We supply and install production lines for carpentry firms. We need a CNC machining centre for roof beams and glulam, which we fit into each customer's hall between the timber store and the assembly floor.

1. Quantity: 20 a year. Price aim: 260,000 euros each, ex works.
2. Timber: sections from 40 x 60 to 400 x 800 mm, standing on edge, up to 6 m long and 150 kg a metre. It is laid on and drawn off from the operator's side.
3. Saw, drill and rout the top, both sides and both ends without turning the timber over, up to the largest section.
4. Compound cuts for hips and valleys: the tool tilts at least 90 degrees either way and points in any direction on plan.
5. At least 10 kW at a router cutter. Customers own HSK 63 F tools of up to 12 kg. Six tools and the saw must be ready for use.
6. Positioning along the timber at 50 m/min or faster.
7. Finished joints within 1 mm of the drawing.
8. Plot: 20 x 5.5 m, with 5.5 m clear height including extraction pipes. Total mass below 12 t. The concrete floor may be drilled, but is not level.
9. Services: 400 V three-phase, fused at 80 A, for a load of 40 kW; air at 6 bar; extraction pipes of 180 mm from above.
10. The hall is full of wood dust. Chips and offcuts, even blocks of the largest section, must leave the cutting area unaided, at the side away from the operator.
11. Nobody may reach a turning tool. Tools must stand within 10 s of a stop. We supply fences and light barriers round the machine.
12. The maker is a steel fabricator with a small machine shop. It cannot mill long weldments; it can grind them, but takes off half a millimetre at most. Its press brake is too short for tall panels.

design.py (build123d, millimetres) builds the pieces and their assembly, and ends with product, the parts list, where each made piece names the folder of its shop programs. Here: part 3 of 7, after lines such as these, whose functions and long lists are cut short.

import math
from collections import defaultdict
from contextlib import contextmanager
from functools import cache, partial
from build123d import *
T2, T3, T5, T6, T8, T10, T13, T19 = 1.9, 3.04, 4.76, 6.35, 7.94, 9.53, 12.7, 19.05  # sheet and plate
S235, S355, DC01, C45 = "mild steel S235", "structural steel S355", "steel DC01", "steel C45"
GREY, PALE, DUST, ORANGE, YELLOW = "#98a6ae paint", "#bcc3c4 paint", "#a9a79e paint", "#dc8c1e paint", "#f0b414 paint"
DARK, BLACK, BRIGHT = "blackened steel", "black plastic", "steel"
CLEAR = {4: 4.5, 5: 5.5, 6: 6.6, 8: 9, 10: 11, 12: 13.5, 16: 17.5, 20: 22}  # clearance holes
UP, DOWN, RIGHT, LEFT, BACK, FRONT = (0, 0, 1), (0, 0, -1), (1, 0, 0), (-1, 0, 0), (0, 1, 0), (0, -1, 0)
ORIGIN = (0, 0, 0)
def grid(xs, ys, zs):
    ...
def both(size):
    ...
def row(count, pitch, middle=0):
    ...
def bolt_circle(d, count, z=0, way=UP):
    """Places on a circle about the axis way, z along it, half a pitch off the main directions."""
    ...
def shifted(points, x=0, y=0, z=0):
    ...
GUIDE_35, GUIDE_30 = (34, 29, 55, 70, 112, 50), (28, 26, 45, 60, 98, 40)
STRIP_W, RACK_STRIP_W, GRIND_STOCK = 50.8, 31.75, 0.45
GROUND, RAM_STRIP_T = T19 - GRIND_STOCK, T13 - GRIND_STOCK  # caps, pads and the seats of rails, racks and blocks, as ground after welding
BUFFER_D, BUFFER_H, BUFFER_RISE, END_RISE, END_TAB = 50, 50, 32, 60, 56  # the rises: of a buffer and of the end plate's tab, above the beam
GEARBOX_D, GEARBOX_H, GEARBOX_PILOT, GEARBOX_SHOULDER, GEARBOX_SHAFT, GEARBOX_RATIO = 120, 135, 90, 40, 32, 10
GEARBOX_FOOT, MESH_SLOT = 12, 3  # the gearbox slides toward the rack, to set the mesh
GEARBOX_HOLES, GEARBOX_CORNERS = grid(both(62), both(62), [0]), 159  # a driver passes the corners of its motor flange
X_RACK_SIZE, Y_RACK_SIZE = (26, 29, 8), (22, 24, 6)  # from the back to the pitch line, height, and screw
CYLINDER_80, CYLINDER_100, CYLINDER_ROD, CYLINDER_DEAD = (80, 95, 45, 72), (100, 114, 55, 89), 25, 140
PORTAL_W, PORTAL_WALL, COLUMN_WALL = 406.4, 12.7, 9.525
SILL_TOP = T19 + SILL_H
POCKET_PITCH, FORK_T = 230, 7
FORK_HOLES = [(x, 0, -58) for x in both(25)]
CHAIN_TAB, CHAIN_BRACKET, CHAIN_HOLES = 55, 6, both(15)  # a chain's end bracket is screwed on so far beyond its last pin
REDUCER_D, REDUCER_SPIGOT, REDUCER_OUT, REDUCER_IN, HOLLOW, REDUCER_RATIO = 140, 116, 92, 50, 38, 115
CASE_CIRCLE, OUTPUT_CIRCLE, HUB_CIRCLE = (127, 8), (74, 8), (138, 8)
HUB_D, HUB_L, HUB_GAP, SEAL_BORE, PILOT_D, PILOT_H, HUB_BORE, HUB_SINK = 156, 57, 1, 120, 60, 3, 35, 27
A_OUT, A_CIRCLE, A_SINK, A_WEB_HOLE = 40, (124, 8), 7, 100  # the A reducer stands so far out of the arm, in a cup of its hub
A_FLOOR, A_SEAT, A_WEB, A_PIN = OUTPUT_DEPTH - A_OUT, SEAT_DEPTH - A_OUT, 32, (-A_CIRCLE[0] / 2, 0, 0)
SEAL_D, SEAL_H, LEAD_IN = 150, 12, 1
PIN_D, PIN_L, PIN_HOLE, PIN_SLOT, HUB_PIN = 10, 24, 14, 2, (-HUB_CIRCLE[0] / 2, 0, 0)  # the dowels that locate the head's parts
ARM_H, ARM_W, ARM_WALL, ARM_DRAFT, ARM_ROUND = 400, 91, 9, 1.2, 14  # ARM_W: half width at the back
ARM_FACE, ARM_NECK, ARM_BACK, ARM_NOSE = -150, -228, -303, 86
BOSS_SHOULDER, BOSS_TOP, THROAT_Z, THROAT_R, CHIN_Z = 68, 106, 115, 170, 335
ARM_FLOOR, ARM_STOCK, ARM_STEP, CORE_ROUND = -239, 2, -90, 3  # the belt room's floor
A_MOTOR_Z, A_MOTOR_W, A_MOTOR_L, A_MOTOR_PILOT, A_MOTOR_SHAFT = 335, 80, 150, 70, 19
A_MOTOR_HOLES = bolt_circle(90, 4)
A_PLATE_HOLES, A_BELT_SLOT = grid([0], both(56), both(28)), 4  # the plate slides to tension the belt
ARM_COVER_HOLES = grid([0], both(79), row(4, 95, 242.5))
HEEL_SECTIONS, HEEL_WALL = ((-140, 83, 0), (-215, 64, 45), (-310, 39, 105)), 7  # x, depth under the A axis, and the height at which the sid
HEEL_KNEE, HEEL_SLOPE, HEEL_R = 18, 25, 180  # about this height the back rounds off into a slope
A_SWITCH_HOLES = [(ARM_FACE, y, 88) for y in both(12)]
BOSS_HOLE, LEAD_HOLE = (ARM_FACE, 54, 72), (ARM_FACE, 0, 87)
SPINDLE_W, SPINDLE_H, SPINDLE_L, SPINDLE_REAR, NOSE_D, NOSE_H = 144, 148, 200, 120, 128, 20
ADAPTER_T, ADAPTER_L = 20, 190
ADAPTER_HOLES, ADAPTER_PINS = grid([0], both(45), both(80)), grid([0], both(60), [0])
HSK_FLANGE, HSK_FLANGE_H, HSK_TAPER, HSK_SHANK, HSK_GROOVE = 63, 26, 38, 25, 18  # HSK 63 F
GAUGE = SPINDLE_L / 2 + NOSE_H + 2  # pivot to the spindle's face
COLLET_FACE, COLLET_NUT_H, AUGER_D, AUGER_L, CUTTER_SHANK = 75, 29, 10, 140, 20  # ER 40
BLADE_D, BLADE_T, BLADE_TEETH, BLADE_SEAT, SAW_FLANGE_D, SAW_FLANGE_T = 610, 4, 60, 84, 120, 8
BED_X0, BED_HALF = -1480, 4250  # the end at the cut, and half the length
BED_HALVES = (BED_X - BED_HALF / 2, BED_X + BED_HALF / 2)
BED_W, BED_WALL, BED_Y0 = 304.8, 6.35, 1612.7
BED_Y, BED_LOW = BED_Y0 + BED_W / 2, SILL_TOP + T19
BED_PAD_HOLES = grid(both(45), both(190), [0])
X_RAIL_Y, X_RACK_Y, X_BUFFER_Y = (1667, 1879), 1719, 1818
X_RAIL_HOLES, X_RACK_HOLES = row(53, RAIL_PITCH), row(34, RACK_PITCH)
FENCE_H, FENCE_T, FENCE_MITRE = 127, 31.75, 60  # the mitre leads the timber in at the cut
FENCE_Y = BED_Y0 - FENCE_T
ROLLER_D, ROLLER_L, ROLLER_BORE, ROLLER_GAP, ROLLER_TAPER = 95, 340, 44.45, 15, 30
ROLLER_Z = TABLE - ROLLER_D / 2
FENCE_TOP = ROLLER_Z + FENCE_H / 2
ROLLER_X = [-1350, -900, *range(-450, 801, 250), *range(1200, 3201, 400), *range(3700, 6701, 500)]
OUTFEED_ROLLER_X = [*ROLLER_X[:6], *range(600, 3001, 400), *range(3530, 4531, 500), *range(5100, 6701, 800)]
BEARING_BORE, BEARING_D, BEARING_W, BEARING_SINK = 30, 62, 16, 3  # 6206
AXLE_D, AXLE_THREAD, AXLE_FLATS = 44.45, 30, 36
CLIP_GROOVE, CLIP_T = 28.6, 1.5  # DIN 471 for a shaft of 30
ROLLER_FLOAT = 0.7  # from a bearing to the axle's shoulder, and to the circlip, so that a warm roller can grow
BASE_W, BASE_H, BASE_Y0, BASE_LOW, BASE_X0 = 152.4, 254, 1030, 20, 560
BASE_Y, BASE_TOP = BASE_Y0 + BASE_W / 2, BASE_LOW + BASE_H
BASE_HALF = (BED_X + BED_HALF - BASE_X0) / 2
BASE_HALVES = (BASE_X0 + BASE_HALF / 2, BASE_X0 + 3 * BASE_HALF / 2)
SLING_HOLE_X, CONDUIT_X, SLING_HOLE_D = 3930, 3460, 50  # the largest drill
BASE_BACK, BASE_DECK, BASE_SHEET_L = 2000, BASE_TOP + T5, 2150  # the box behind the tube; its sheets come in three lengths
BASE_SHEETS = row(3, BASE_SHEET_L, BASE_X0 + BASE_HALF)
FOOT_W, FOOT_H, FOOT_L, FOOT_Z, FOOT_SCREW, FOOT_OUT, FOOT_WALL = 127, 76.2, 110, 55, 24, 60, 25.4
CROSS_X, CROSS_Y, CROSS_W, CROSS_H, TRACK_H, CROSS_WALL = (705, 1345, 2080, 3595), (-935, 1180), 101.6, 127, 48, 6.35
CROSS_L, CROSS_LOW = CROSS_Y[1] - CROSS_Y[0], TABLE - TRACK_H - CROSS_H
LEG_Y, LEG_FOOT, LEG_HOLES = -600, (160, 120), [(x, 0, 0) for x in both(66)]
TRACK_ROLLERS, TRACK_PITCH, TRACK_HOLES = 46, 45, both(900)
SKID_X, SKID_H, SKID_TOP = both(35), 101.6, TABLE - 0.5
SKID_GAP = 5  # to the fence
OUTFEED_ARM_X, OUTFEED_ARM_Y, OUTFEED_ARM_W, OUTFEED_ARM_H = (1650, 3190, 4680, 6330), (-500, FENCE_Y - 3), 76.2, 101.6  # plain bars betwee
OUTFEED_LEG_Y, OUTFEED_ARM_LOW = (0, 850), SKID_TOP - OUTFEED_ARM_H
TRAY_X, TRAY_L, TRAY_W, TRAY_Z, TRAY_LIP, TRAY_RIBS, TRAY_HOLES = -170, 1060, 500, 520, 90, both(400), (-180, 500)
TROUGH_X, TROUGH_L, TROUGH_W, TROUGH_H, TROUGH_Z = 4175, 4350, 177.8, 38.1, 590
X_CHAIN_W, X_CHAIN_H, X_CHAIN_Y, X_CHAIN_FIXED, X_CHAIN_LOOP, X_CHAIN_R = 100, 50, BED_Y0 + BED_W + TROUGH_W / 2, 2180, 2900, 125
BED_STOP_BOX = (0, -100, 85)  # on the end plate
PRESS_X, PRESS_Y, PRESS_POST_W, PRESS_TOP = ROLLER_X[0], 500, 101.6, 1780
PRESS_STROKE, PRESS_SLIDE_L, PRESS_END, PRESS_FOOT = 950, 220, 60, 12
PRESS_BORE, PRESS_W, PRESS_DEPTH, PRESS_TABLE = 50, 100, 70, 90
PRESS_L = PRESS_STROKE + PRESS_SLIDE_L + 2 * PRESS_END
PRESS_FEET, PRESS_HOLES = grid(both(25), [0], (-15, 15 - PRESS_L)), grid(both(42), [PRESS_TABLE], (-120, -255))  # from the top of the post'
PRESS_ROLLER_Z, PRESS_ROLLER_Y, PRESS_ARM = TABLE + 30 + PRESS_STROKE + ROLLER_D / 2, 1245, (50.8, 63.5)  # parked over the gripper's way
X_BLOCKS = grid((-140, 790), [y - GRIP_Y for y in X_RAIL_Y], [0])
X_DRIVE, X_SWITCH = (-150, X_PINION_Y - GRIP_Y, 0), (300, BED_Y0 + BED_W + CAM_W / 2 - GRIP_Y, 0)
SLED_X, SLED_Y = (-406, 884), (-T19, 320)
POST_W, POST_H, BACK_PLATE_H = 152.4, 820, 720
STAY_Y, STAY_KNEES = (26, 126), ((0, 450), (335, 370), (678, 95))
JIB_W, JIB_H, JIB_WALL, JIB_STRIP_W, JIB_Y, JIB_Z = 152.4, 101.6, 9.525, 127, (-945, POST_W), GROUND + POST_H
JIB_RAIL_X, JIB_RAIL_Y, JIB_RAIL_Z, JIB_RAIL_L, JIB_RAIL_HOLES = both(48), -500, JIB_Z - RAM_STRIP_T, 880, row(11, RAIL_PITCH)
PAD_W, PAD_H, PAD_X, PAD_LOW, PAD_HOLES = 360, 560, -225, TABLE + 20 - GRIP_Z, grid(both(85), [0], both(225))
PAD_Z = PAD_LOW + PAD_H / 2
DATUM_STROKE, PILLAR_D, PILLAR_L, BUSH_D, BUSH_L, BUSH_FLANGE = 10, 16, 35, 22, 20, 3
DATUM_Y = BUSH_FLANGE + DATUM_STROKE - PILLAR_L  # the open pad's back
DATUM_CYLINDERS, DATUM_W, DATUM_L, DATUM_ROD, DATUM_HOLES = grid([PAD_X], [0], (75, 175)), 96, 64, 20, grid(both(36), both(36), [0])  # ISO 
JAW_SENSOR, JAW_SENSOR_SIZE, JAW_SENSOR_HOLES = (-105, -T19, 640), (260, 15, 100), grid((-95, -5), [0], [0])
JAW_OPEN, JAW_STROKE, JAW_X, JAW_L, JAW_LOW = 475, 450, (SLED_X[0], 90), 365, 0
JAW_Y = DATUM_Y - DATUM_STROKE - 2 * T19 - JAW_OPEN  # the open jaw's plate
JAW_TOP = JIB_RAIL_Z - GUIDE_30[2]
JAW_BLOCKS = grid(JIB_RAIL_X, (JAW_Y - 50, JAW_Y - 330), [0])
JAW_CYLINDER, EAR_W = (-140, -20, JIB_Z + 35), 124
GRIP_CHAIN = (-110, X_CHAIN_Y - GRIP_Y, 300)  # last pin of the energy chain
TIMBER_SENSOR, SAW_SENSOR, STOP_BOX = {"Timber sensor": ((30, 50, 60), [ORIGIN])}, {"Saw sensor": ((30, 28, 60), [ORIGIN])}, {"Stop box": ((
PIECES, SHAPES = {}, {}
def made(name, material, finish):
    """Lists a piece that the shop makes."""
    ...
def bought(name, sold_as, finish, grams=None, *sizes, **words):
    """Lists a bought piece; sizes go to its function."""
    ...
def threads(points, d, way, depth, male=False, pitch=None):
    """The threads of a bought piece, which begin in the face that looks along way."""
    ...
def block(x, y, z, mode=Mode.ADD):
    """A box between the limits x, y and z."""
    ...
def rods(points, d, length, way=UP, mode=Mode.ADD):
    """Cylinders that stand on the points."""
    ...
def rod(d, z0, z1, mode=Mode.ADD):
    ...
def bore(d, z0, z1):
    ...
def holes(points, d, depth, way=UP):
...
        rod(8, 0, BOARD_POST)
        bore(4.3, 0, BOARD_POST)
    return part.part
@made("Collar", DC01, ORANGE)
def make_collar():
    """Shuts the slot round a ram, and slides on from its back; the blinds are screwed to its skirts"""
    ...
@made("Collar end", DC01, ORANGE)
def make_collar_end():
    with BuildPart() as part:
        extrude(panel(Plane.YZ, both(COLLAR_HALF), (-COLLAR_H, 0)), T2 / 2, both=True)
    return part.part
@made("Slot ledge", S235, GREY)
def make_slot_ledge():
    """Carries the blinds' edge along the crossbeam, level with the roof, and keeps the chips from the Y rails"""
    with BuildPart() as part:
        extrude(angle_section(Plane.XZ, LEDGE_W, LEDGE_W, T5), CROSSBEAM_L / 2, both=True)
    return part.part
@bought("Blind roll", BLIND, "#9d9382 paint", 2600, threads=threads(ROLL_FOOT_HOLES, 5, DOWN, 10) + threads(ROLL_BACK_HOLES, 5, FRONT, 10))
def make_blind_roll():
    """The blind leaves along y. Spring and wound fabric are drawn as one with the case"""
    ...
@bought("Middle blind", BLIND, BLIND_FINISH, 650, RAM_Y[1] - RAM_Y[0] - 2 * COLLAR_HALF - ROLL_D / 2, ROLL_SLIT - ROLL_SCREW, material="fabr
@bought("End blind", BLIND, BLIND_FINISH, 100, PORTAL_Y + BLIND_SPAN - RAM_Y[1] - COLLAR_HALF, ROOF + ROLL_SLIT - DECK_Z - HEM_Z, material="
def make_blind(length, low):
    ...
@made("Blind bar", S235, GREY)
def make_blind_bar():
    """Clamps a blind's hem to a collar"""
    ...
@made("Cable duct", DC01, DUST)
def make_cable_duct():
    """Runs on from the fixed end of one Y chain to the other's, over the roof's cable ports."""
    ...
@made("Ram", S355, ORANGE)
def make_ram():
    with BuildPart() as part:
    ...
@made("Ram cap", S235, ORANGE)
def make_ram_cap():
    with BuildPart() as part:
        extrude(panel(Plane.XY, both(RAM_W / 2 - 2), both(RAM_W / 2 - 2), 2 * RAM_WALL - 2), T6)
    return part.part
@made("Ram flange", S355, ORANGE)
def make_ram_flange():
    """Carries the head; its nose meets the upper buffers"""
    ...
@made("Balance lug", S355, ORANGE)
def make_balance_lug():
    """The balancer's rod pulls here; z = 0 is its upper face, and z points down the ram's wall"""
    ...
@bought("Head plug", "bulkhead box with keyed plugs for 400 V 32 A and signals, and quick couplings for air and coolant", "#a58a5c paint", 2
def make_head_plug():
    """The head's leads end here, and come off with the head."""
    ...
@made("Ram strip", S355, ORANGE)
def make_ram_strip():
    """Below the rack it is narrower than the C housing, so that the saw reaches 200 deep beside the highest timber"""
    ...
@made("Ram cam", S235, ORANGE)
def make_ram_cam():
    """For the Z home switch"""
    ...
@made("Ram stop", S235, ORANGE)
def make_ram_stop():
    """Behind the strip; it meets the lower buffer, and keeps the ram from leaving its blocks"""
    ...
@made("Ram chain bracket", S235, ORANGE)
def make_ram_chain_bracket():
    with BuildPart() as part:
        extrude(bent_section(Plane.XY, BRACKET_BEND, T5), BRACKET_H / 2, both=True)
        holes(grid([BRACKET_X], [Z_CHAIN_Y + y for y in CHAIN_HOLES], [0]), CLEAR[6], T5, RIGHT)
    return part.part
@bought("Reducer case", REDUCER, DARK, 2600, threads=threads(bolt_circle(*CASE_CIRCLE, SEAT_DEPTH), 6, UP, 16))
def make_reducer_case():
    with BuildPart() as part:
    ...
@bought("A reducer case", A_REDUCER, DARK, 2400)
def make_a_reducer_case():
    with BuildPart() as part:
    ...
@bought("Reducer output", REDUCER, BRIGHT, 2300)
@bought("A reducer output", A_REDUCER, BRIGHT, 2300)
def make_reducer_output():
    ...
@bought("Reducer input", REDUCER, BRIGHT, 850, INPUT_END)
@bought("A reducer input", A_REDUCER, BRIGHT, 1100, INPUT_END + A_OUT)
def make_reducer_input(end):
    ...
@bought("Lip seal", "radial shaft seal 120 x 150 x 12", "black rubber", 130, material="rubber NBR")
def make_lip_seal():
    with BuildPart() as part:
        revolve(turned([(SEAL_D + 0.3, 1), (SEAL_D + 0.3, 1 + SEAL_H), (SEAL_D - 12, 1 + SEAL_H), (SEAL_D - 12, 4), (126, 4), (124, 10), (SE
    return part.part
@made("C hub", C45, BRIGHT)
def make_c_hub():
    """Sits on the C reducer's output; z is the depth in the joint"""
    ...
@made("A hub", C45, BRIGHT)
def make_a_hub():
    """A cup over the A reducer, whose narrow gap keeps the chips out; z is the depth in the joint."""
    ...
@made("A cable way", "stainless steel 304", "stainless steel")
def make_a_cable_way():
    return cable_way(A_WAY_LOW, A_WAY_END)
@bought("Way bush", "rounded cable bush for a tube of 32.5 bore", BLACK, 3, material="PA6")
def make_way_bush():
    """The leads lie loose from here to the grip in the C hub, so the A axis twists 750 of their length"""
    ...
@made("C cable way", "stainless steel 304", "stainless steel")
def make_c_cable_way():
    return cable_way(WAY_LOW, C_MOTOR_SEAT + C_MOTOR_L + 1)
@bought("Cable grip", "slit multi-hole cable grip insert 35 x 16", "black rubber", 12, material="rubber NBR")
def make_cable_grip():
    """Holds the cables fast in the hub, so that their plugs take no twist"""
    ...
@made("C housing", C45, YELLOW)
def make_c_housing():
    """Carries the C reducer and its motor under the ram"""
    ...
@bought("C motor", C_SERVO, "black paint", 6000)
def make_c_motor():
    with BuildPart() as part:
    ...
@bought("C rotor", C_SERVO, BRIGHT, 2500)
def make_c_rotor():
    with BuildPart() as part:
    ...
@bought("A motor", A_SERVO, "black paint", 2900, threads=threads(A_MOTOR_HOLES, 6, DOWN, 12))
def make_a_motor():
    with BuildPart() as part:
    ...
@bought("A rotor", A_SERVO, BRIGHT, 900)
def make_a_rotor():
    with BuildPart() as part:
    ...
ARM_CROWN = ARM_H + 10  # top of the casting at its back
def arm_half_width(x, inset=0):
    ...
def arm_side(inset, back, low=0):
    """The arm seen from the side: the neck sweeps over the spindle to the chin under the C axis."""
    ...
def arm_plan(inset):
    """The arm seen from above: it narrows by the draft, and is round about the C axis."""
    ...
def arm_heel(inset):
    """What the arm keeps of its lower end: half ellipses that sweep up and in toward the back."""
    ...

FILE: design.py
@cache
def arm_skin():
    """The casting's outside, with stock on its back and on the face of the boss."""
    back, face = ARM_BACK - ARM_STOCK, ARM_FACE + ARM_STOCK
    rise = BOSS_TOP - BOSS_SHOULDER
    arch = BOSS_TOP - (arm_half_width(face) ** 2 + rise ** 2) / (2 * rise)
    with BuildPart() as boss:
        with BuildSketch(Plane.XZ) as section:
            with BuildLine():
                Polyline((face, arch), (face, BOSS_TOP), (ARM_NECK + 3, BOSS_TOP + 2), (ARM_NECK - 20, BOSS_TOP + 70), (ARM_NECK - 20, arch), close=True)
            make_face()
            fillet(section.vertices().sort_by_distance((ARM_NECK, BOSS_TOP))[0], 22)
            fillet(section.vertices().sort_by_distance((face, BOSS_TOP))[0], 6)
        revolve(axis=Axis((0, 0, arch), RIGHT))
        extrude(arm_plan(0), ARM_H, mode=Mode.INTERSECT)
    with BuildPart() as part:
        extrude(arm_plan(0), 2 * ARM_H, both=True)
        extrude(arm_side(0, back), 2 * ARM_W, both=True, mode=Mode.INTERSECT)
        fillet([e for e in part.edges() if e.center().X > ARM_NECK - 5 and 1 < e.center().Z < CHIN_Z and abs(e.center().Y) > ARM_W / 2], ARM_ROUND)
        add(boss.part)
        extrude(outline(Plane.XY, [(x, side * arm_half_width(x)) for x, side in ((back, -1), (face, -1), (face, 1), (back, 1))]), ARM_W, dir=DOWN)
        add(arm_heel(0), mode=Mode.INTERSECT)
    return part.part


HEEL_END = (ARM_BACK + 110 * math.tan(math.radians(HEEL_SLOPE)), HEEL_KNEE - 110)  # the slope, carried on past the arm
ARM_CEILING, TOP_DEPTH = ARM_H - 18, 22  # the holes in the top reach into the motor room
ARM_MOUTHS = [((ARM_FACE, 0, 0), RIGHT, REDUCER_D), ((0, 0, ARM_H), UP, PILOT_D)]  # each has a lead-in


def heel_wedge():
    """What the rounded back takes off the heel; the core forms it."""
    start = HEEL_KNEE + HEEL_R * math.tan(math.radians(HEEL_SLOPE / 2))
    with BuildPart() as part:
        with BuildSketch(Plane.XZ):
            with BuildLine():
                sweep_in = JernArc((ARM_BACK, start), (0, -1), HEEL_R, HEEL_SLOPE)
                Polyline(sweep_in @ 1, HEEL_END, (ARM_BACK - 10, HEEL_END[1]), (ARM_BACK - 10, start), (ARM_BACK, start))
            make_face()
        extrude(amount=2 * ARM_W, both=True)
    return part.part


@cache
def arm_core():
    """The belt room, open to the back; the pocket behind the reducer; the motor room, with its window."""
    back, floor, web = ARM_BACK - ARM_STOCK, ARM_FLOOR + ARM_STOCK, ARM_FACE - A_WEB
    with BuildPart() as motor_room:
        extrude(arm_plan(ARM_WALL), ARM_CEILING)
        extrude(arm_side(ARM_WALL, back), 2 * ARM_W, both=True, mode=Mode.INTERSECT)
        block((back - 1, floor + 10), both(ARM_W), (0, ARM_H), Mode.SUBTRACT)
        block((back - 1, 0), both(ARM_W), (0, 225), Mode.SUBTRACT)
        fillet(motor_room.edges().filter_by(lambda e: abs(e.center().Y) > ARM_W / 2 and floor + 11 < e.center().X and 226 < e.center().Z < ARM_CEILING - 1), ARM_ROUND - 6)
        fillet([edge for face in (motor_room.faces().sort_by(Axis.Z)[-1], motor_room.faces().sort_by(Axis.X)[0]) for edge in face.edges()], CORE_ROUND)
    with BuildPart() as part:
        extrude(arm_plan(ARM_WALL), ARM_H, both=True)
        block((back, floor), both(ARM_W), (-ARM_W, ARM_H - 2), Mode.INTERSECT)
        fillet(part.faces().sort_by(Axis.X)[-1].edges(), CORE_ROUND)
        rods(shifted(ARM_COVER_HOLES, x=ARM_BACK - ARM_STOCK), 18, floor - ARM_BACK + ARM_STOCK, RIGHT, Mode.SUBTRACT)
        rods(shifted(A_PLATE_HOLES, floor, 0, A_MOTOR_Z), 18, 2 * ARM_STOCK, LEFT, Mode.SUBTRACT)
        extrude(panel(Plane.YZ.offset(floor), both(REDUCER_D / 2 + 5), (-ARM_W, REDUCER_D / 2 + 5), REDUCER_D / 2 - 10), web - floor, dir=RIGHT)
        fillet(part.faces().sort_by(Axis.X)[-1].edges(), CORE_ROUND)
        add(arm_heel(HEEL_WALL), mode=Mode.INTERSECT)
        rods([(web, 0, 0)], A_WEB_HOLE, A_WEB + ARM_STOCK, RIGHT)
        extrude(panel(Plane.YZ.offset(floor), both(A_MOTOR_W / 2 + 3), (A_MOTOR_Z - 85, ARM_CEILING), 6), 11, dir=RIGHT)
        add(motor_room.part)
    return part.part


@made("Head arm", "aluminium A356", YELLOW)
def make_head_arm():
    """Origin where the A and C axes cross. Its inside is cored"""
    with BuildPart() as part:
        add(arm_skin())
        add([arm_core(), heel_wedge()], mode=Mode.SUBTRACT)
        block((ARM_BACK - 5, ARM_BACK), both(2 * ARM_W), (-2 * ARM_W, 2 * ARM_H), Mode.SUBTRACT)
        block((ARM_FACE, ARM_FACE + 5), both(2 * ARM_W), (-2 * ARM_W, BOSS_TOP + 5), Mode.SUBTRACT)
        block((ARM_STEP, 2 * ARM_NOSE), both(2 * ARM_W), (ARM_H, 2 * ARM_H), Mode.SUBTRACT)
        holes([(ARM_FACE, 0, 0)], REDUCER_D, A_SEAT, RIGHT)
        rods(shifted(A_PLATE_HOLES, ARM_FLOOR, 0, A_MOTOR_Z), 19, 5, LEFT, Mode.SUBTRACT)
        tapped(shifted(bolt_circle(*A_CIRCLE, way=LEFT), x=ARM_FACE - A_SEAT), 6, 16, RIGHT)
        holes(shifted(A_PLATE_HOLES, ARM_FLOOR, 0, A_MOTOR_Z), 6, 13, LEFT)
        tapped(shifted(ARM_COVER_HOLES, x=ARM_BACK), 5, 14, LEFT)
        tapped(A_SWITCH_HOLES, 4, 10, RIGHT)
        holes([BOSS_HOLE], 9, 12, RIGHT)
        holes([LEAD_HOLE], 9, ARM_FACE - ARM_FLOOR, RIGHT)
        holes([(0, 0, ARM_H)], PILOT_D, TOP_DEPTH)
        holes(bolt_circle(*HUB_CIRCLE, ARM_H), 6, TOP_DEPTH)
        holes(shifted([HUB_PIN], z=ARM_H), PIN_D, PIN_HOLE)
        for mouth, way, d in ARM_MOUTHS:
            add(Solid.make_cone(d / 2 + LEAD_IN, d / 2, LEAD_IN, Plane(mouth, z_dir=-Vector(way))), mode=Mode.SUBTRACT)
    return part.part


ARM_COVER_BEND = [(-T3 / 2, ARM_CROWN - 1), (-T3 / 2, HEEL_KNEE - 3), (HEEL_END[0] - ARM_BACK - T3 / 2, HEEL_END[1] - 3)]
ARM_COVER_VIEW, ARM_COVER_EDGE = 15, ((90, 95), (81, 36), (43, -35), (0, -55))  # seen from so far below, its lower edge runs through these points


@made("Arm cover", "aluminium 5052-H32", YELLOW)
def make_arm_cover():
    """Rolled to the heel's sweep."""
    view = Plane(Plane.YZ.location * Rot(X=-ARM_COVER_VIEW))
    shoulder, flank, (y, z), tip = ARM_COVER_EDGE
    with BuildPart() as part:
        extrude(bent_section(Plane.XZ, ARM_COVER_BEND, T3, HEEL_R), ARM_W, both=True)
        with BuildSketch(view):
            with BuildLine():
                ThreePointArc(shoulder, flank, (y, z))
                Polyline(shoulder, (shoulder[0], 2 * ARM_H), (0, 2 * ARM_H))
                mirror(about=Plane.YZ)
                ThreePointArc((y, z), tip, (-y, z))
            make_face()
        extrude(amount=ARM_H, both=True, mode=Mode.INTERSECT)
        holes(ARM_COVER_HOLES, CLEAR[5], T3, RIGHT)
    return part.part


@made("A motor plate", S235, "zinc steel")
def make_a_motor_plate():
    with BuildPart() as part:
        extrude(panel(Plane.YZ, both(68), both(A_MOTOR_W / 2 + 2), 6), T6, dir=LEFT)
        holes([ORIGIN], A_MOTOR_PILOT, T6, RIGHT)
        holes([(0, y, z) for y, z, _ in A_MOTOR_HOLES], CLEAR[6], T6, RIGHT)
        slots(Plane.YZ, [(y, z) for _, y, z in A_PLATE_HOLES], CLEAR[6], A_BELT_SLOT, T6, 90)
    return part.part


@bought("A home switch", "inductive block switch 24 V on its bracket", BLACK, 60)
def make_a_home_switch():
    """Origin at the face of the boss, on the A axis; the C housing carries one too."""
    with BuildPart() as part:
        block((0, 8), both(17), (80, 95))
        block((8, 22), both(5), (80, 90))
        block((16, 42), both(6), (82, 92))
        rods([(34, -8, 87)], 7, 16, BACK)
        holes(shifted(A_SWITCH_HOLES, x=8 - ARM_FACE), CLEAR[4], 8, RIGHT)
    return part.part


@made("Adapter plate", "aluminium 6061-T6", "#1b1b1d anodised")
def make_adapter_plate():
    """Between hub and spindle; z = 0 is the hub's side, x runs along the spindle."""
    with BuildPart() as part:
        extrude(panel(Plane.XY, both(ADAPTER_L / 2), both(SPINDLE_H / 2 + 2)), ADAPTER_T, dir=DOWN)
        chamfer(part.edges().filter_by(Axis.Z), 12)
        holes([ORIGIN], PILOT_D, PILOT_H + 1)
        holes([ORIGIN], HOLLOW, ADAPTER_T)
        holes(bolt_circle(*A_CIRCLE), 6, ADAPTER_T)
        counterbored([(z, y, 0) for _, y, z in ADAPTER_HOLES], 8, ADAPTER_T, 9)
        holes([(-A_PIN[0], 0, 0)], PIN_D, ADAPTER_T)
        holes(ADAPTER_PINS[:1], PIN_D + 0.02, ADAPTER_T)
        slots(Plane.XY, ADAPTER_PINS[1:], PIN_D + 0.02, PIN_SLOT, ADAPTER_T, 90)  # the second dowel only clocks the spindle
    return part.part


# The spindle stands on the pivot with its nose down and its mounting face toward -x.
SPINDLE = "spindle motor 400 V 12 kW at 7000 rpm, 18000 rpm, liquid cooled, HSK 63 F with drawbar, sensors for drawbar, tool and speed, and plugs in its mounting face"
NOSE_HOLES, NOSE_Z, REAR_Z = bolt_circle(106, 8), -SPINDLE_L / 2, (SPINDLE_L / 2, SPINDLE_L / 2 + SPINDLE_REAR)
REAR_SPLIT, REAR_H, REAR_BEVEL = 46, 70, 16


@bought("Spindle body", SPINDLE, "aluminium", 17500, threads=threads(shifted(ADAPTER_HOLES, x=-SPINDLE_W / 2), 8, LEFT, 16) + threads(shifted(NOSE_HOLES, z=NOSE_Z), 6, DOWN, 14))
def make_spindle_body():
    with BuildPart() as part:
        block(both(SPINDLE_W / 2), both(SPINDLE_H / 2), both(SPINDLE_L / 2))
        block((-60, REAR_SPLIT), both(REAR_H), REAR_Z)
        chamfer(part.edges().filter_by(Axis.X).group_by(Axis.Z)[-1], REAR_BEVEL)
        bore(HSK_FLANGE + 0.1, NOSE_Z, -60)
        bore(76.1, -60.1, 70.1)
        bore(40.1, 70, 150)
        holes([(-SPINDLE_W / 2, 0, 0)], HOLLOW, 20, LEFT)
        holes(shifted(ADAPTER_HOLES, x=-SPINDLE_W / 2), 8, 16, LEFT)
        holes(shifted(ADAPTER_PINS, x=-SPINDLE_W / 2), PIN_D, PIN_L / 2, LEFT)
        holes(shifted(NOSE_HOLES, z=NOSE_Z), 6, 14, DOWN)
    return part.part


@bought("Spindle cover", SPINDLE, BLACK, 400)
def make_spindle_cover():
    with BuildPart() as part:
        block((REAR_SPLIT, SPINDLE_W / 2 - 4), both(REAR_H), REAR_Z)
        chamfer(part.edges().filter_by(Axis.X).group_by(Axis.Z)[-1], REAR_BEVEL)
        chamfer(part.faces().sort_by(Axis.X)[-1].edges().filter_by(lambda e: e.center().Z > REAR_Z[0] + 1), 12)
    return part.part


@bought("Spindle nose", SPINDLE, DARK, 1300)
def make_spindle_nose():
    with BuildPart() as part:
        revolve(turned([(HSK_FLANGE + 0.1, 0), (NOSE_D, 0), (NOSE_D, 2 - NOSE_H), (NOSE_D - 4, -NOSE_H), (86, -NOSE_H), (86, -8), (HSK_FLANGE + 0.1, -8)]), Axis.Z)
        with Locations((0, 0, -NOSE_H)), PolarLocations(54, 4):
            Box(30, 10, 14, mode=Mode.SUBTRACT)
        counterbored(shifted(NOSE_HOLES, z=-NOSE_H), 6, NOSE_H, 8, DOWN)
    return part.part


@bought("Spindle shaft", SPINDLE, BRIGHT, 7500)
def make_spindle_shaft():
    with BuildPart() as part:
        rod(HSK_FLANGE, -GAUGE, -60)
        rod(76, -60, 70)
        rod(40, 70, 145)
        revolve(turned([(0, -GAUGE), (HSK_TAPER, -GAUGE), (HSK_TAPER - 2.6, HSK_SHANK + 1 - GAUGE), (0, HSK_SHANK + 1 - GAUGE)]), Axis.Z, mode=Mode.SUBTRACT)
        # the drawbar's gripper, spread behind the shank's inner shoulder
        revolve(turned([(0, 5 - GAUGE), (29.9, 5 - GAUGE), (29.9, 14 - GAUGE), (28.9, 14 - GAUGE), (28.9, HSK_SHANK + 1 - GAUGE), (0, HSK_SHANK + 1 - GAUGE)]), Axis.Z)
    return part.part


def hsk_profile(nose):
    """HSK 63 F shank and flange, z = 0 at the spindle's face; nose carries on from the flange to the axis."""
    return turned([(0, 2), (30, 2), (30, 14), (29, 14), (29, HSK_SHANK), (HSK_TAPER - 2.5, HSK_SHANK), (HSK_TAPER, 0), (HSK_FLANGE, 0), (HSK_FLANGE, 4 - HSK_GROOVE), (55, 2 - HSK_GROOVE),
                   (55, -2 - HSK_GROOVE), (HSK_FLANGE, -4 - HSK_GROOVE), (HSK_FLANGE, -HSK_FLANGE_H), *nose])


COLLET_TOP, CHUCK_END = 46 - COLLET_FACE, 12 - COLLET_FACE


@bought("Collet chuck", "collet chuck HSK 63 F ER 40", BRIGHT, 850, threads=threads([(0, 0, -44)], 50, UP, -44 - CHUCK_END, True, 1.5))
def make_collet_chuck():
    with BuildPart() as part:
        revolve(hsk_profile([(54, -HSK_FLANGE_H - 2), (54, -42), (50, -44), (50, CHUCK_END), (40, CHUCK_END), (31, COLLET_TOP), (31, -20), (0, -20)]), Axis.Z)
    return part.part


@bought(f"Collet {AUGER_D}", "collet ER 40, 10 mm; the series takes 3 to 30", BRIGHT, 280, AUGER_D)
@bought(f"Collet {CUTTER_SHANK}", "collet ER 40, 20 mm", BRIGHT, 210, CUTTER_SHANK)
def make_collet(shank):
    with BuildPart() as part:
        revolve(turned([(shank - 0.03, COLLET_TOP), (31, COLLET_TOP), (40, CHUCK_END), (40, 5 - COLLET_FACE), (34, -COLLET_FACE), (shank - 0.03, -COLLET_FACE)]), Axis.Z)
        with Locations((0, 0, -COLLET_FACE)), PolarLocations(12.5, 16):
            Box(16, 0.8, 8, mode=Mode.SUBTRACT)
    return part.part


@bought("Collet nut", "collet nut ER 40, M50 x 1.5", DARK, 330, threads=threads([(0, 0, COLLET_NUT_H - COLLET_FACE)], 50, UP, 20, False, 1.5))
def make_collet_nut():
    top = COLLET_NUT_H - COLLET_FACE
    with BuildPart() as part:
        revolve(turned([(50, top), (61, top), (63, top - 1), (63, 3 - COLLET_FACE), (57, -COLLET_FACE), (34, -COLLET_FACE), (40, 5 - COLLET_FACE), (50, 5 - COLLET_FACE)]), Axis.Z)
        with Locations((0, 0, -COLLET_FACE)), PolarLocations(31.5, 6):
            Box(7, 7, 30, mode=Mode.SUBTRACT)
    return part.part


@bought("Auger", "auger bit 10 x 180", BRIGHT, 70)
def make_auger():
    shank, point, turns = 22, 6, 5
    lead = (AUGER_L - shank - point) / turns
    with BuildSketch() as land:
        with Locations((AUGER_D / 10, 0)):
            Circle(0.4 * AUGER_D - 0.05)
    twist = Solid.extrude_linear_with_rotation(land.face(), ORIGIN, (0, 0, lead), 360)
    with BuildPart() as part:
        rod(AUGER_D, -shank, 42)
        for k in range(1, turns + 1):
            add(twist.moved(Pos(Z=-shank - k * lead)))
        revolve(turned([(0, -AUGER_L), (3, point - 1.5 - AUGER_L), (AUGER_D, point - 1 - AUGER_L), (AUGER_D, point - AUGER_L), (0, point - AUGER_L)]), Axis.Z)
    return part.part

@bought("Router cutter", "router cutter 40 x 50, shank 20", BRIGHT, 500)
def make_router_cutter():
    with BuildPart() as part:
        rod(40, -60, -10)
        rods([(x, 0, -60) for x in both(17)], 18, 50, UP, Mode.SUBTRACT)
        rod(CUTTER_SHANK, -10, 42)
    return part.part


SAW_HOLES = bolt_circle(70, 6)


@bought("Saw arbor", "saw arbor HSK 63 F, spigot 30, flange 120", BRIGHT, 2300, threads=threads(shifted(SAW_HOLES, z=-BLADE_SEAT), 8, DOWN, 16))
def make_saw_arbor():
    with BuildPart() as part:
        revolve(hsk_profile([(54, -HSK_FLANGE_H - 2), (54, 22 - BLADE_SEAT), (SAW_FLANGE_D, 17 - BLADE_SEAT), (SAW_FLANGE_D, -BLADE_SEAT), (29.96, -BLADE_SEAT), (29.96, -BLADE_SEAT - 10), (0, -BLADE_SEAT - 10)]), Axis.Z)
        holes(shifted(SAW_HOLES, z=-BLADE_SEAT), 8, 16, DOWN)
    return part.part


@bought("Saw flange", "clamping flange 120 for a saw arbor", DARK, 700)
def make_saw_flange():
    with BuildPart() as part:
        rod(SAW_FLANGE_D, -SAW_FLANGE_T, 0)
        bore(30, -SAW_FLANGE_T, 0)
        holes(SAW_HOLES, CLEAR[8], SAW_FLANGE_T)
    return part.part


@bought("Saw blade", "carbide-tipped saw blade 610 x 4 x 30, 60 teeth, 3000 rpm at most", BRIGHT, 8300)
def make_saw_blade():
    r, step = BLADE_D / 2, 360 / BLADE_TEETH
    teeth = [Vector(radius, 0).rotate(Axis.Z, step * (k + at)) for k in range(BLADE_TEETH) for radius, at in ((r - 16, 0.1), (r, 0), (r - 4, 0.55))]
    with BuildPart() as part:
        extrude(outline(Plane.XY, teeth), BLADE_T, dir=DOWN)
        bore(30, -BLADE_T, 0)
        holes(SAW_HOLES, CLEAR[8], BLADE_T)
    return part.part


@bought("Tool fork", "tool fork for HSK 63 F", BLACK, 60, material="acetal (POM)")
def make_tool_fork():
    """Opens upward, and grips the holder's groove past its middle."""
    with BuildPart() as part:
        extrude(panel(Plane.XZ, both(40), (-70, -34)), FORK_T / 2, both=True)
        extrude(panel(Plane.XZ, both(36), (-36, 5.5)), 1.9, both=True)
        rods([(0, -5, 0)], 55, 10, BACK, Mode.SUBTRACT)
        holes(shifted(FORK_HOLES, y=FORK_T / 2), CLEAR[6], FORK_T, BACK)
    return part.part


# ================================================================ conveyors
@made("Bed beam", S355, GREY)
def make_bed_beam():
    """Two lengths are butt welded"""
    with BuildPart() as part:
        extrude(box_section(Plane.YZ, BED_W, BED_W, BED_WALL), BED_HALF / 2, both=True)
    return part.part


@made("Bed end", S355, GREY)
def make_bed_end():
    with BuildPart() as part:
        extrude(end_plate(Plane.YZ, BED_W, X_BUFFER_Y - BED_Y), T13 / 2, both=True)
        holes([(T13 / 2, 0, 0)], 100, T13, RIGHT)
        holes([(T13 / 2, X_BUFFER_Y - BED_Y, BED_W / 2 + BUFFER_RISE)], 10, T13, RIGHT)
        holes(shifted(module_holes(STOP_BOX), T13 / 2, *BED_STOP_BOX[1:]), 5, T13, RIGHT)
    return part.part


@made("Bed pad", S355, GREY)
def make_bed_pad():
    """Lies on the portal's sill"""
    with BuildPart() as part:
        extrude(panel(Plane.XY, both(80), both(215), 10), T19)
        holes(BED_PAD_HOLES, CLEAR[12], T19, DOWN)
    return part.part


@made("Bed strip", S355, GREY)
def make_bed_strip():
    return strip(BED_HALF, STRIP_W, X_RAIL_HOLES, 8)


@made("X rack strip", S355, GREY)
def make_x_rack_strip():
    return strip(BED_HALF, RACK_STRIP_W, X_RACK_HOLES, X_RACK_SIZE[2])


def fence(middle, rollers):
    """The timber is laid against it. The rollers' axles screw into it; their threads are cut after welding, in line with the rails' seats."""
    with BuildPart() as part:
        block(both(BED_HALF / 2), (0, FENCE_T), (-FENCE_H, 0))
        holes([(x - middle, 0, ROLLER_Z - FENCE_TOP) for x in rollers if abs(x - middle) < BED_HALF / 2], AXLE_THREAD, FENCE_T, FRONT)
    return part.part


def mitred_fence(rollers):
    lead = FENCE_T * math.tan(math.radians(FENCE_MITRE))
    with BuildPart() as part:
        add(fence(BED_HALVES[0], rollers))
        extrude(outline(Plane.XY, [(-BED_HALF / 2, 0), (lead - BED_HALF / 2, 0), (-BED_HALF / 2, FENCE_T)]), FENCE_H, dir=DOWN, mode=Mode.SUBTRACT)
    return part.part


@made("Inner fence", S235, GREY)
def make_inner_fence():
    return mitred_fence(ROLLER_X)


@made("Outer fence", S235, GREY)
def make_outer_fence():
    return fence(BED_HALVES[1], ROLLER_X)


@made("Inner outfeed fence", S235, GREY)
def make_inner_outfeed_fence():
    return mitred_fence(OUTFEED_ROLLER_X)


@made("Outer outfeed fence", S235, GREY)
def make_outer_outfeed_fence():
    return fence(BED_HALVES[1], OUTFEED_ROLLER_X)


@made("Inner base tube", S355, GREY)
def make_inner_base_tube():
    with BuildPart() as part:
        extrude(box_section(Plane.YZ, BASE_W, BASE_H, BED_WALL), BASE_HALF / 2, both=True)
        holes([(CONDUIT_X - BASE_HALVES[0], 0, BASE_H / 2)], SLING_HOLE_D, BED_WALL)
    return part.part


@made("Outer base tube", S355, GREY)
def make_outer_base_tube():
    with BuildPart() as part:
        extrude(box_section(Plane.YZ, BASE_W, BASE_H, BED_WALL), BASE_HALF / 2, both=True)
        for way in (FRONT, BACK):
            holes([(SLING_HOLE_X - BASE_HALVES[1], way[1] * BASE_W / 2, 0)], SLING_HOLE_D, BED_WALL, way)
    return part.part


@made("Base deck", S235, GREY)
def make_base_deck():
    """Shuts the base from above; y = 0 is the tube's middle."""
    with BuildPart() as part:
        extrude(panel(Plane.XY, both(BASE_SHEET_L / 2), (2 * BED_WALL - BASE_W / 2, BASE_BACK + T5 - BASE_Y)), T5, dir=UP)
    return part.part


@made("Middle base deck", S235, GREY)
def make_middle_base_deck():
    with BuildPart() as part:
        add(make_base_deck())
        holes([(CONDUIT_X - BASE_SHEETS[1], 0, T5)], SLING_HOLE_D + 10, T5)
    return part.part


@made("Base back", S235, GREY)
def make_base_back():
    with BuildPart() as part:
        extrude(panel(Plane.XZ, both(BASE_SHEET_L / 2), (0, BASE_H)), T5, dir=BACK)
    return part.part


@made("Base bulkhead", S235, GREY)
def make_base_bulkhead():
    with BuildPart() as part:
        extrude(panel(Plane.YZ, (0, BASE_BACK - BASE_Y0 - BASE_W), (0, BASE_H)), T6 / 2, both=True)
    return part.part


@made("Bed shoulder", S235, GREY)
def make_bed_shoulder():
    """A gusset that stands on the base's deck and carries the beam; y = 0 is the beam's front face."""
    nose, heel = BASE_Y0 + 20 - BED_Y0, BASE_BACK - 5 - BED_Y0
    with BuildPart() as part:
        extrude(outline(Plane.YZ, [(nose, BASE_DECK), (heel, BASE_DECK), (heel, BASE_DECK + 12), (BED_W - 15, BED_LOW), (0, BED_LOW), (0, 570), (nose, BASE_DECK + 12)]), T19 / 2, both=True)
    return part.part


FOOT_MITRE = 45


@made("Foot bracket", S235, GREY)
def make_foot_bracket():
    """A mitred length of channel that stands out along x."""
    with BuildPart() as part:
        extrude(channel_section(Plane.YZ, FOOT_W, FOOT_H, FOOT_WALL), FOOT_L, dir=RIGHT)
        extrude(outline(Plane.XZ, [(FOOT_L, 0), (FOOT_L, FOOT_H), (FOOT_L - FOOT_H * math.tan(math.radians(FOOT_MITRE)), FOOT_H)]), FOOT_W, both=True, mode=Mode.SUBTRACT)
        holes([(FOOT_OUT, 0, 0)], FOOT_SCREW, FOOT_WALL, DOWN)
    return part.part


ROLLER_SEAT = [(BEARING_D + 2, 0), (BEARING_D - 0.1, 1), (BEARING_D - 0.1, BEARING_SINK + BEARING_W), (ROLLER_BORE, BEARING_SINK + BEARING_W)]
ROLLER_RIMS = [[(ROLLER_D - 8, 0), (ROLLER_D, length)] for length in (4, ROLLER_TAPER)]  # the free end's long taper lifts a timber that is pushed on


@made("Roller", "acetal (POM)", "#ded8d0 plastic")
def make_roller():
    inner, outer = (ROLLER_SEAT[::-1] + rim for rim in ROLLER_RIMS)
    with BuildPart() as part:
        revolve(turned(inner + [(d, ROLLER_L - z) for d, z in reversed(outer)]), Axis.Z)
    return part.part


AXLE_SEATS, AXLE_SEAT_D = (ROLLER_GAP + BEARING_SINK, ROLLER_GAP + ROLLER_L - BEARING_SINK - BEARING_W), BEARING_BORE - 0.03
AXLE_SHOULDER = AXLE_SEATS[0] - ROLLER_FLOAT
CLIP_Z, CLIP_W = AXLE_SEATS[1] + BEARING_W + ROLLER_FLOAT, CLIP_T + 0.1
AXLE_L, AXLE_STUD, AXLE_COLLAR = CLIP_Z + 6, 30, (3, ROLLER_GAP - 1)
AXLE_SCREW = [(AXLE_THREAD - 4, -AXLE_STUD), (AXLE_THREAD, 2 - AXLE_STUD), (AXLE_THREAD, -6)]
AXLE_RELIEF = [(25, -6), (25, 0)]
AXLE_SHAFT = [(AXLE_SEAT_D - 3, AXLE_L), (AXLE_SEAT_D, AXLE_L - 1.5), (AXLE_SEAT_D, AXLE_SHOULDER), (AXLE_FLATS - 0.2, AXLE_SHOULDER), (AXLE_FLATS - 0.2, AXLE_COLLAR[1]), (AXLE_D, AXLE_COLLAR[1])]


@made("Roller axle", "steel 42CrMo4", DARK)
def make_roller_axle():
    """Quenched and tempered to yield at 650 MPa. Screws into the fence at z = 0, until its collar bears; the roller slides on"""
    with BuildPart() as part:
        revolve(turned([(0, -AXLE_STUD), *AXLE_SCREW, *AXLE_RELIEF, (AXLE_D, 0), *AXLE_SHAFT[::-1], (0, AXLE_L)]), Axis.Z)
        revolve(panel(Plane.XZ, (CLIP_GROOVE / 2, AXLE_D), (CLIP_Z, CLIP_Z + CLIP_W)), Axis.Z, mode=Mode.SUBTRACT)
        for y in both(AXLE_FLATS / 2):
            block(both(AXLE_D), (y, 2 * y), (AXLE_COLLAR[0], AXLE_SEATS[0]), Mode.SUBTRACT)
    return part.part


PIECES["Roller axle"]["threads"] = threads([(0, 0, AXLE_RELIEF[0][1])], AXLE_THREAD, UP, AXLE_STUD + AXLE_RELIEF[0][1], True)


@made("Cross arm", S235, PALE)
def make_cross_arm():
    with BuildPart() as part:
        extrude(box_section(Plane.XZ, CROSS_W, CROSS_H, CROSS_WALL), CROSS_L / 2, both=True)
        holes(grid([0], TRACK_HOLES, [CROSS_H / 2]), 6, CROSS_WALL)
    return part.part


LEG_H, PROP_H = CROSS_LOW - T10, CROSS_LOW - 2 * T10 - BASE_DECK


@made("Arm leg", S235, PALE)
def make_arm_leg():
    with BuildPart() as part:
        extrude(box_section(Plane.XY, CROSS_W, CROSS_W, CROSS_WALL), LEG_H)
    return part.part


@made("Arm post", S235, PALE)
def make_arm_post():
    with BuildPart() as part:
        extrude(box_section(Plane.XY, CROSS_W, CROSS_W, CROSS_WALL), PROP_H)
    return part.part


def leg_plate(d):
    with BuildPart() as part:
        extrude(panel(Plane.XY, both(LEG_FOOT[0] / 2), both(LEG_FOOT[1] / 2), 8), T10)
        holes(LEG_HOLES, d, T10, DOWN)
        holes([ORIGIN], 14, T10, DOWN)  # vent
    return part.part


@made("Leg plate", S235, PALE)
def make_leg_plate():
    return leg_plate(CLEAR[6])


@made("Arm pad", S235, GREY)
def make_arm_pad():
    """On the base's deck; a cross arm's post is screwed to it."""
    return leg_plate(6)


@made("Anchor plate", S235, PALE)
def make_anchor_plate():
    return leg_plate(CLEAR[12])


@made("Outfeed arm", S235, PALE)
def make_outfeed_arm():
    """The finished timber is drawn off on it."""
    with BuildPart() as part:
        extrude(box_section(Plane.XZ, OUTFEED_ARM_W, OUTFEED_ARM_H, T5), OUTFEED_ARM_Y[1] - OUTFEED_ARM_Y[0], dir=BACK)
    return part.part


@made("Outfeed leg", S235, PALE)
def make_outfeed_leg():
    with BuildPart() as part:
        extrude(box_section(Plane.XY, OUTFEED_ARM_W, OUTFEED_ARM_W, T5), OUTFEED_ARM_LOW - T10)
    return part.part


STOP_W, STOP_Z = 50.8, (330, 740)


@made("Timber stop", S235, PALE)
def make_timber_stop():
    with BuildPart() as part:
        block(both(STOP_W / 2), (-T19, 0), (0, STOP_Z[1] - STOP_Z[0]))
    return part.part


@made("Arm cap", S235, PALE)
def make_arm_cap():
    with BuildPart() as part:
        extrude(panel(Plane.XZ, both(CROSS_W / 2), both(CROSS_H / 2), 2 * CROSS_WALL), T6, dir=BACK)
    return part.part


SKID_L = FENCE_Y - SKID_GAP - CROSS_Y[1] - T6


@made("Skid", S235, "#6f6a62 paint")
def make_skid():
    """Leads the timber from a cross arm to the fence."""
    with BuildPart() as part:
        block(both(T13 / 2), (0, SKID_L), (-SKID_H, 0))
    return part.part


@bought("Roller track", "roller track 90 x 48 with 46 plastic rollers", "white plastic", 7500)
def make_roller_track():
    """Its rollers are drawn as one with the channel"""
    with BuildPart() as part:
        extrude(channel_section(Plane.XZ, 94, 34, 3), CROSS_L / 2, both=True)
        rods(grid([-44], row(TRACK_ROLLERS, TRACK_PITCH), [TRACK_H - 16]), 32, 88, RIGHT)
        slots(Plane.XY, grid([0], TRACK_HOLES, [0]), CLEAR[6], 8, 3, 90)
    return part.part


TRAY_BEND = [(0, -T3 / 2), (T3 / 2 - TRAY_W, -T3 / 2), (T3 / 2 - TRAY_W, -TRAY_LIP)]


@made("Entry tray", DC01, ORANGE)
def make_entry_tray():
    with BuildPart() as part:
        extrude(bent_section(Plane.YZ, TRAY_BEND, T3), TRAY_L / 2, both=True)
        holes(grid(TRAY_HOLES, [-TRAY_W], [-25]), 14, T3, FRONT)
    return part.part


@made("Tray rib", S235, ORANGE)
def make_tray_rib():
    with BuildPart() as part:
        extrude(outline(Plane.YZ, [(0, 0), (20 - TRAY_W, 0), (20 - TRAY_W, -40), (0, -150)]), T6 / 2, both=True)
    return part.part


TROUGH_HOLES = grid([X_CHAIN_FIXED - CHAIN_TAB - TROUGH_X], CHAIN_HOLES, [T6])


@made("Chain trough", S235, GREY)
def make_chain_trough():
    with BuildPart() as part:
        extrude(channel_section(Plane.YZ, TROUGH_W, TROUGH_H, T6), TROUGH_L / 2, both=True)
        holes(TROUGH_HOLES, 6, T6)
    return part.part


# the conveyor's terminal box and valves
BED_MODULES = {"Terminal box": ((280, 90, 130), [(-90, 0, 0)]), "Jaw valve": ((110, 70, 90), [(170, 0, 0)])}


@made("Box plate", S235, GREY)
def make_box_plate():
    with BuildPart() as part:
        extrude(panel(Plane.XZ, both(250), both(95), 8), T10, dir=FRONT)
        holes(module_holes(BED_MODULES), 5, T10, BACK)
    return part.part


# ================================================================ pressure rollers; each counts from the top of its post's face
@made("Press post", S355, GREY)
def make_press_post():
    with BuildPart() as part:
        extrude(box_section(Plane((0, -PRESS_POST_W / 2, 0)), PRESS_POST_W, PRESS_POST_W, T6), PRESS_TOP - SILL_TOP, dir=DOWN)
        holes(PRESS_FEET, 8, T6, BACK)
    return part.part

PRESS_UNIT = f"rodless pneumatic cylinder {PRESS_BORE} x {PRESS_STROKE}, 6 bar, with heavy ball guide, spring lock and end switches"
PRESS_SLIDE_Z = (-PRESS_END - PRESS_SLIDE_L, -PRESS_END)


@bought("Press barrel", PRESS_UNIT, "aluminium", 14000)
def make_press_barrel():
    with BuildPart() as part:
        block(both(PRESS_W / 2), (0, PRESS_DEPTH), (PRESS_END / 2 - PRESS_L, -PRESS_END / 2))
        block(both(PRESS_W / 2), (0, PRESS_FOOT), (-PRESS_L, 0))
        holes([(0, PRESS_DEPTH / 2, -PRESS_END)], PRESS_BORE, PRESS_L - 2 * PRESS_END)
        block(both(6), (PRESS_DEPTH / 2, PRESS_DEPTH), (PRESS_END - PRESS_L, -PRESS_END), Mode.SUBTRACT)
        holes(PRESS_FEET, CLEAR[8], PRESS_FOOT, FRONT)
    return part.part


@bought("Press slide", PRESS_UNIT, DARK, 4500, threads=threads(PRESS_HOLES, 10, BACK, 18))
def make_press_slide():
    with BuildPart() as part:
        block(both(PRESS_W / 2 + 10), (PRESS_DEPTH - 25, PRESS_TABLE), PRESS_SLIDE_Z)
        block(both(PRESS_W / 2 + 0.05), (0, PRESS_DEPTH + 0.05), PRESS_SLIDE_Z, Mode.SUBTRACT)
        block(both(5.9), (PRESS_DEPTH / 2, PRESS_TABLE), PRESS_SLIDE_Z)
        rods([(0, PRESS_DEPTH / 2, PRESS_SLIDE_Z[0])], PRESS_BORE - 0.1, PRESS_SLIDE_L)
        holes(PRESS_HOLES, 10, 18, BACK)
    return part.part


@made("Press plate", S355, ORANGE)
def make_press_plate():
    with BuildPart() as part:
        extrude(panel(Plane.XZ.offset(-PRESS_TABLE), both(PRESS_W / 2 + 10), (PRESS_SLIDE_Z[0], -5), 10), T19, dir=BACK)
        holes(PRESS_HOLES, CLEAR[10], T19, FRONT)
    return part.part


PRESS_ARM_L = PRESS_ROLLER_Y - PRESS_Y - PRESS_POST_W / 2 - PRESS_TABLE - T19


@made("Press arm", S355, ORANGE)
def make_press_arm():
    """A roller's axle screws into its end."""
    with BuildPart() as part:
        block(both(PRESS_ARM[0] / 2), (-PRESS_ARM_L, 0), both(PRESS_ARM[1] / 2))
        tapped([ORIGIN], AXLE_THREAD, AXLE_STUD + 6, BACK)
    return part.part


# ================================================================ grippers
@made("Gripper sled", S355, ORANGE)
def make_gripper_sled():
    with BuildPart() as part:
        extrude(panel(Plane.XY, SLED_X, SLED_Y, 10), GROUND)
        holes(screw_places(X_BLOCKS, GUIDE_35), CLEAR[8], GROUND, DOWN)
        slots(Plane.XY, [X_DRIVE], GEARBOX_PILOT + 0.4, MESH_SLOT, GROUND, 90)
        holes(shifted(GEARBOX_HOLES, *X_DRIVE), 8, GROUND, DOWN)
        holes([X_SWITCH], 12, GROUND, DOWN)
    return part.part


@made("Gripper post", S355, ORANGE)
def make_gripper_post():
    with BuildPart() as part:
        extrude(box_section(Plane.XY, POST_W, POST_W, COLUMN_WALL), POST_H)
    return part.part


PILLARS = shifted(PAD_HOLES, PAD_X, 0, PAD_Z)
DATUM_SCREWS = [(x + u, 0, z + v) for x, _, z in DATUM_CYLINDERS for u, v, _ in DATUM_HOLES]
JAW_SENSOR_LEAD = (JAW_SENSOR[0] - 50, 0, JAW_SENSOR[2])


@made("Gripper back", S355, ORANGE)
def make_gripper_back():
    """Guides the datum jaw, and carries its cylinders."""
    with BuildPart() as part:
        extrude(outline(Plane.XZ, [(SLED_X[0], GROUND), (40, GROUND), (40, BACK_PLATE_H), (PAD_X, BACK_PLATE_H), (SLED_X[0], PAD_Z + PAD_H / 2 + 10)]), T19, dir=FRONT)
        holes(PILLARS, BUSH_D, T19, BACK)
        holes(DATUM_CYLINDERS, DATUM_ROD + 3, T19, BACK)
        holes(DATUM_SCREWS, 8, T19, BACK)
        holes(shifted(JAW_SENSOR_HOLES, JAW_SENSOR[0], 0, JAW_SENSOR[2]), 5, T19, BACK)
        holes([JAW_SENSOR_LEAD], 14, T19, BACK)
    return part.part


@bought("Pillar bush", f"flanged sintered bronze bush {PILLAR_D} x {BUSH_D} x {BUSH_L}", "bronze", 28, material="sintered bronze")
def make_pillar_bush():
    with BuildPart() as part:
        rod(BUSH_D + 0.04, BUSH_FLANGE - BUSH_L, 0)
        rod(BUSH_D + 6, 0, BUSH_FLANGE)
        bore(PILLAR_D + 0.04, -BUSH_L, BUSH_FLANGE)
    return part.part


@bought("Jaw pillar", f"shoulder screw ISO 7379, {PILLAR_D} x {PILLAR_L}, M12", DARK, 105, threads=threads([ORIGIN], 12, UP, 18, True))
def make_jaw_pillar():
    """Its head is the datum jaw's stop."""
    with BuildPart() as part:
        rod(12, -18, 0)
        rod(PILLAR_D - 0.04, 0, PILLAR_L)
        rod(24, PILLAR_L, PILLAR_L + 11)
        with BuildSketch(Plane.XY.offset(PILLAR_L + 11)):
            RegularPolygon(4, 6, major_radius=False)
        extrude(amount=-6, mode=Mode.SUBTRACT)
    return part.part


DATUM_UNIT = f"compact pneumatic cylinder ISO 21287, 80 x {DATUM_STROKE}, 6 bar, with pilot check valve and end switches"


@bought("Datum barrel", DATUM_UNIT, "aluminium", 900)
def make_datum_barrel():
    """Two together push harder than the other jaw, so the pad stays on its stops."""
    with BuildPart() as part:
        extrude(panel(Plane.XY, both(DATUM_W / 2), both(DATUM_W / 2), 8), DATUM_L)
        bore(CYLINDER_80[0], 29.5 - DATUM_STROKE, 46)
        bore(DATUM_ROD + 0.1, 0, 30)
        counterbored(shifted(DATUM_HOLES, z=DATUM_L), 8, DATUM_L, 9)
    return part.part


@bought("Datum rod", DATUM_UNIT, "chrome", 350, threads=threads([(0, 0, DATUM_Y)], 12, UP, 16, True))
def make_datum_rod():
    with BuildPart() as part:
        rod(12, DATUM_Y - 16, DATUM_Y)
        rod(DATUM_ROD, DATUM_Y, 30)
        rod(CYLINDER_80[0] - 0.1, 30, 46)
    return part.part


@bought("Jaw sensor", "ultrasonic sensor bar 24 V, for timber between the jaws", BLACK, 450)
def make_jaw_sensor():
    w, depth, h = JAW_SENSOR_SIZE
    with BuildPart() as part:
        extrude(panel(Plane.XZ, both(w / 2), both(h / 2), 8), depth, dir=FRONT)
        counterbored(shifted(JAW_SENSOR_HOLES, y=-depth), 5, depth, 6, FRONT)
    return part.part


@made("Stay side", S235, ORANGE)
def make_stay_side():
    with BuildPart() as part:
        with BuildSketch(Plane.XZ):
            add(outline(Plane.XY, [(0, 0), (STAY_KNEES[-1][0], 0), *reversed(STAY_KNEES)]))
            with Locations((375, 130)):
                SlotOverall(100, 40, mode=Mode.SUBTRACT)
        extrude(amount=T6 / 2, both=True)
    return part.part


STRAP_W = STAY_Y[1] - STAY_Y[0] - 2 * T6
STRAP_BEND = [(x + dx, z - 5) for (x, z), dx in zip(STAY_KNEES, (0.6, 0, -5))] + [(STAY_KNEES[-1][0] - 5, 0)]


@made("Stay strap", S235, ORANGE)
def make_stay_strap():
    with BuildPart() as part:
        extrude(bent_section(Plane.XZ, STRAP_BEND, T5), STRAP_W / 2, both=True)
    return part.part


@made("Gripper jib", S355, ORANGE)
def make_gripper_jib():
    with BuildPart() as part:
        extrude(box_section(Plane.XZ, JIB_W, JIB_H, JIB_WALL), JIB_Y[1] - JIB_Y[0], dir=BACK)
    return part.part


@made("Jib strip", S355, ORANGE)
def make_jib_strip():
    """Seat of the jaw's two rails"""
    with BuildPart() as part:
        block(both(JIB_STRIP_W / 2), both(JIB_RAIL_L / 2), (0, RAM_STRIP_T))
        holes(grid(JIB_RAIL_X, JIB_RAIL_HOLES, [0]), 8, RAM_STRIP_T, DOWN)
    return part.part


@made("Cylinder ear", S355, ORANGE)
def make_cylinder_ear():
    with BuildPart() as part:
        extrude(panel(Plane.XZ, (-EAR_W / 2, -JAW_CYLINDER[0] - JIB_W / 2), both(EAR_W / 2)), T13, dir=FRONT)
        holes([ORIGIN], CYLINDER_100[2] + 0.4, T13, BACK)
        holes([(x, 0, z) for x, z, _ in JAW_HOLES], CLEAR[10], T13, BACK)
    return part.part


@made("Gripper chain plate", S235, ORANGE)
def make_gripper_chain_plate():
    """Reaches round the motor"""
    left, back = GRIP_CHAIN[0] - CHAIN_TAB - 20, GRIP_CHAIN[1] + X_CHAIN_W / 2
    with BuildPart() as part:
        extrude(outline(Plane.XY, [(-55, POST_W), (55, POST_W), (55, back), (left, back), (left, back - X_CHAIN_W), (-55, 260)]), T10, dir=UP)
        holes(grid([GRIP_CHAIN[0] - CHAIN_TAB], [GRIP_CHAIN[1] + y for y in CHAIN_HOLES], [0]), 6, T10, DOWN)
    return part.part


@made("Jaw slide", S355, ORANGE)
def make_jaw_slide():
    with BuildPart() as part:
        extrude(outline(Plane.XY, [(JAW_X[0], 0), (JAW_X[0], -60), (PAD_X - 30, -JAW_L), (JAW_X[1], -JAW_L), (JAW_X[1], 0)]), GROUND, dir=DOWN)
        holes(shifted(screw_places(JAW_BLOCKS, GUIDE_30), y=-JAW_Y), CLEAR[8], GROUND)
    return part.part


@made("Jaw plate", S355, ORANGE)
def make_jaw_plate():
    with BuildPart() as part:
        extrude(panel(Plane.XZ, JAW_X, (JAW_LOW, JAW_TOP - GROUND)), T19, dir=FRONT)
        holes(PILLARS, CLEAR[12], T19, BACK)
    return part.part


@made("Jaw rib", S355, ORANGE)
def make_jaw_rib():
    with BuildPart() as part:
        extrude(outline(Plane.YZ, [(0, 0), (T19 + 10 - JAW_L, 0), (T19 + 10 - JAW_L, -25), (-25, -720), (0, -720)]), T13 / 2, both=True)
    return part.part


@made("Jaw lug", S355, ORANGE)
def make_jaw_lug():
    with BuildPart() as part:
        extrude(outline(Plane.XZ, [(-90, JAW_TOP - JAW_CYLINDER[2]), (45, JAW_TOP - JAW_CYLINDER[2]), (35, 35), (-35, 35)]), T19, dir=FRONT)
        holes([ORIGIN], 21, T19, BACK)
    return part.part


PAD_THREADS = [(z, x, 0) for x, _, z in PAD_HOLES] + [(z - PAD_Z, 0, 0) for _, _, z in DATUM_CYLINDERS]
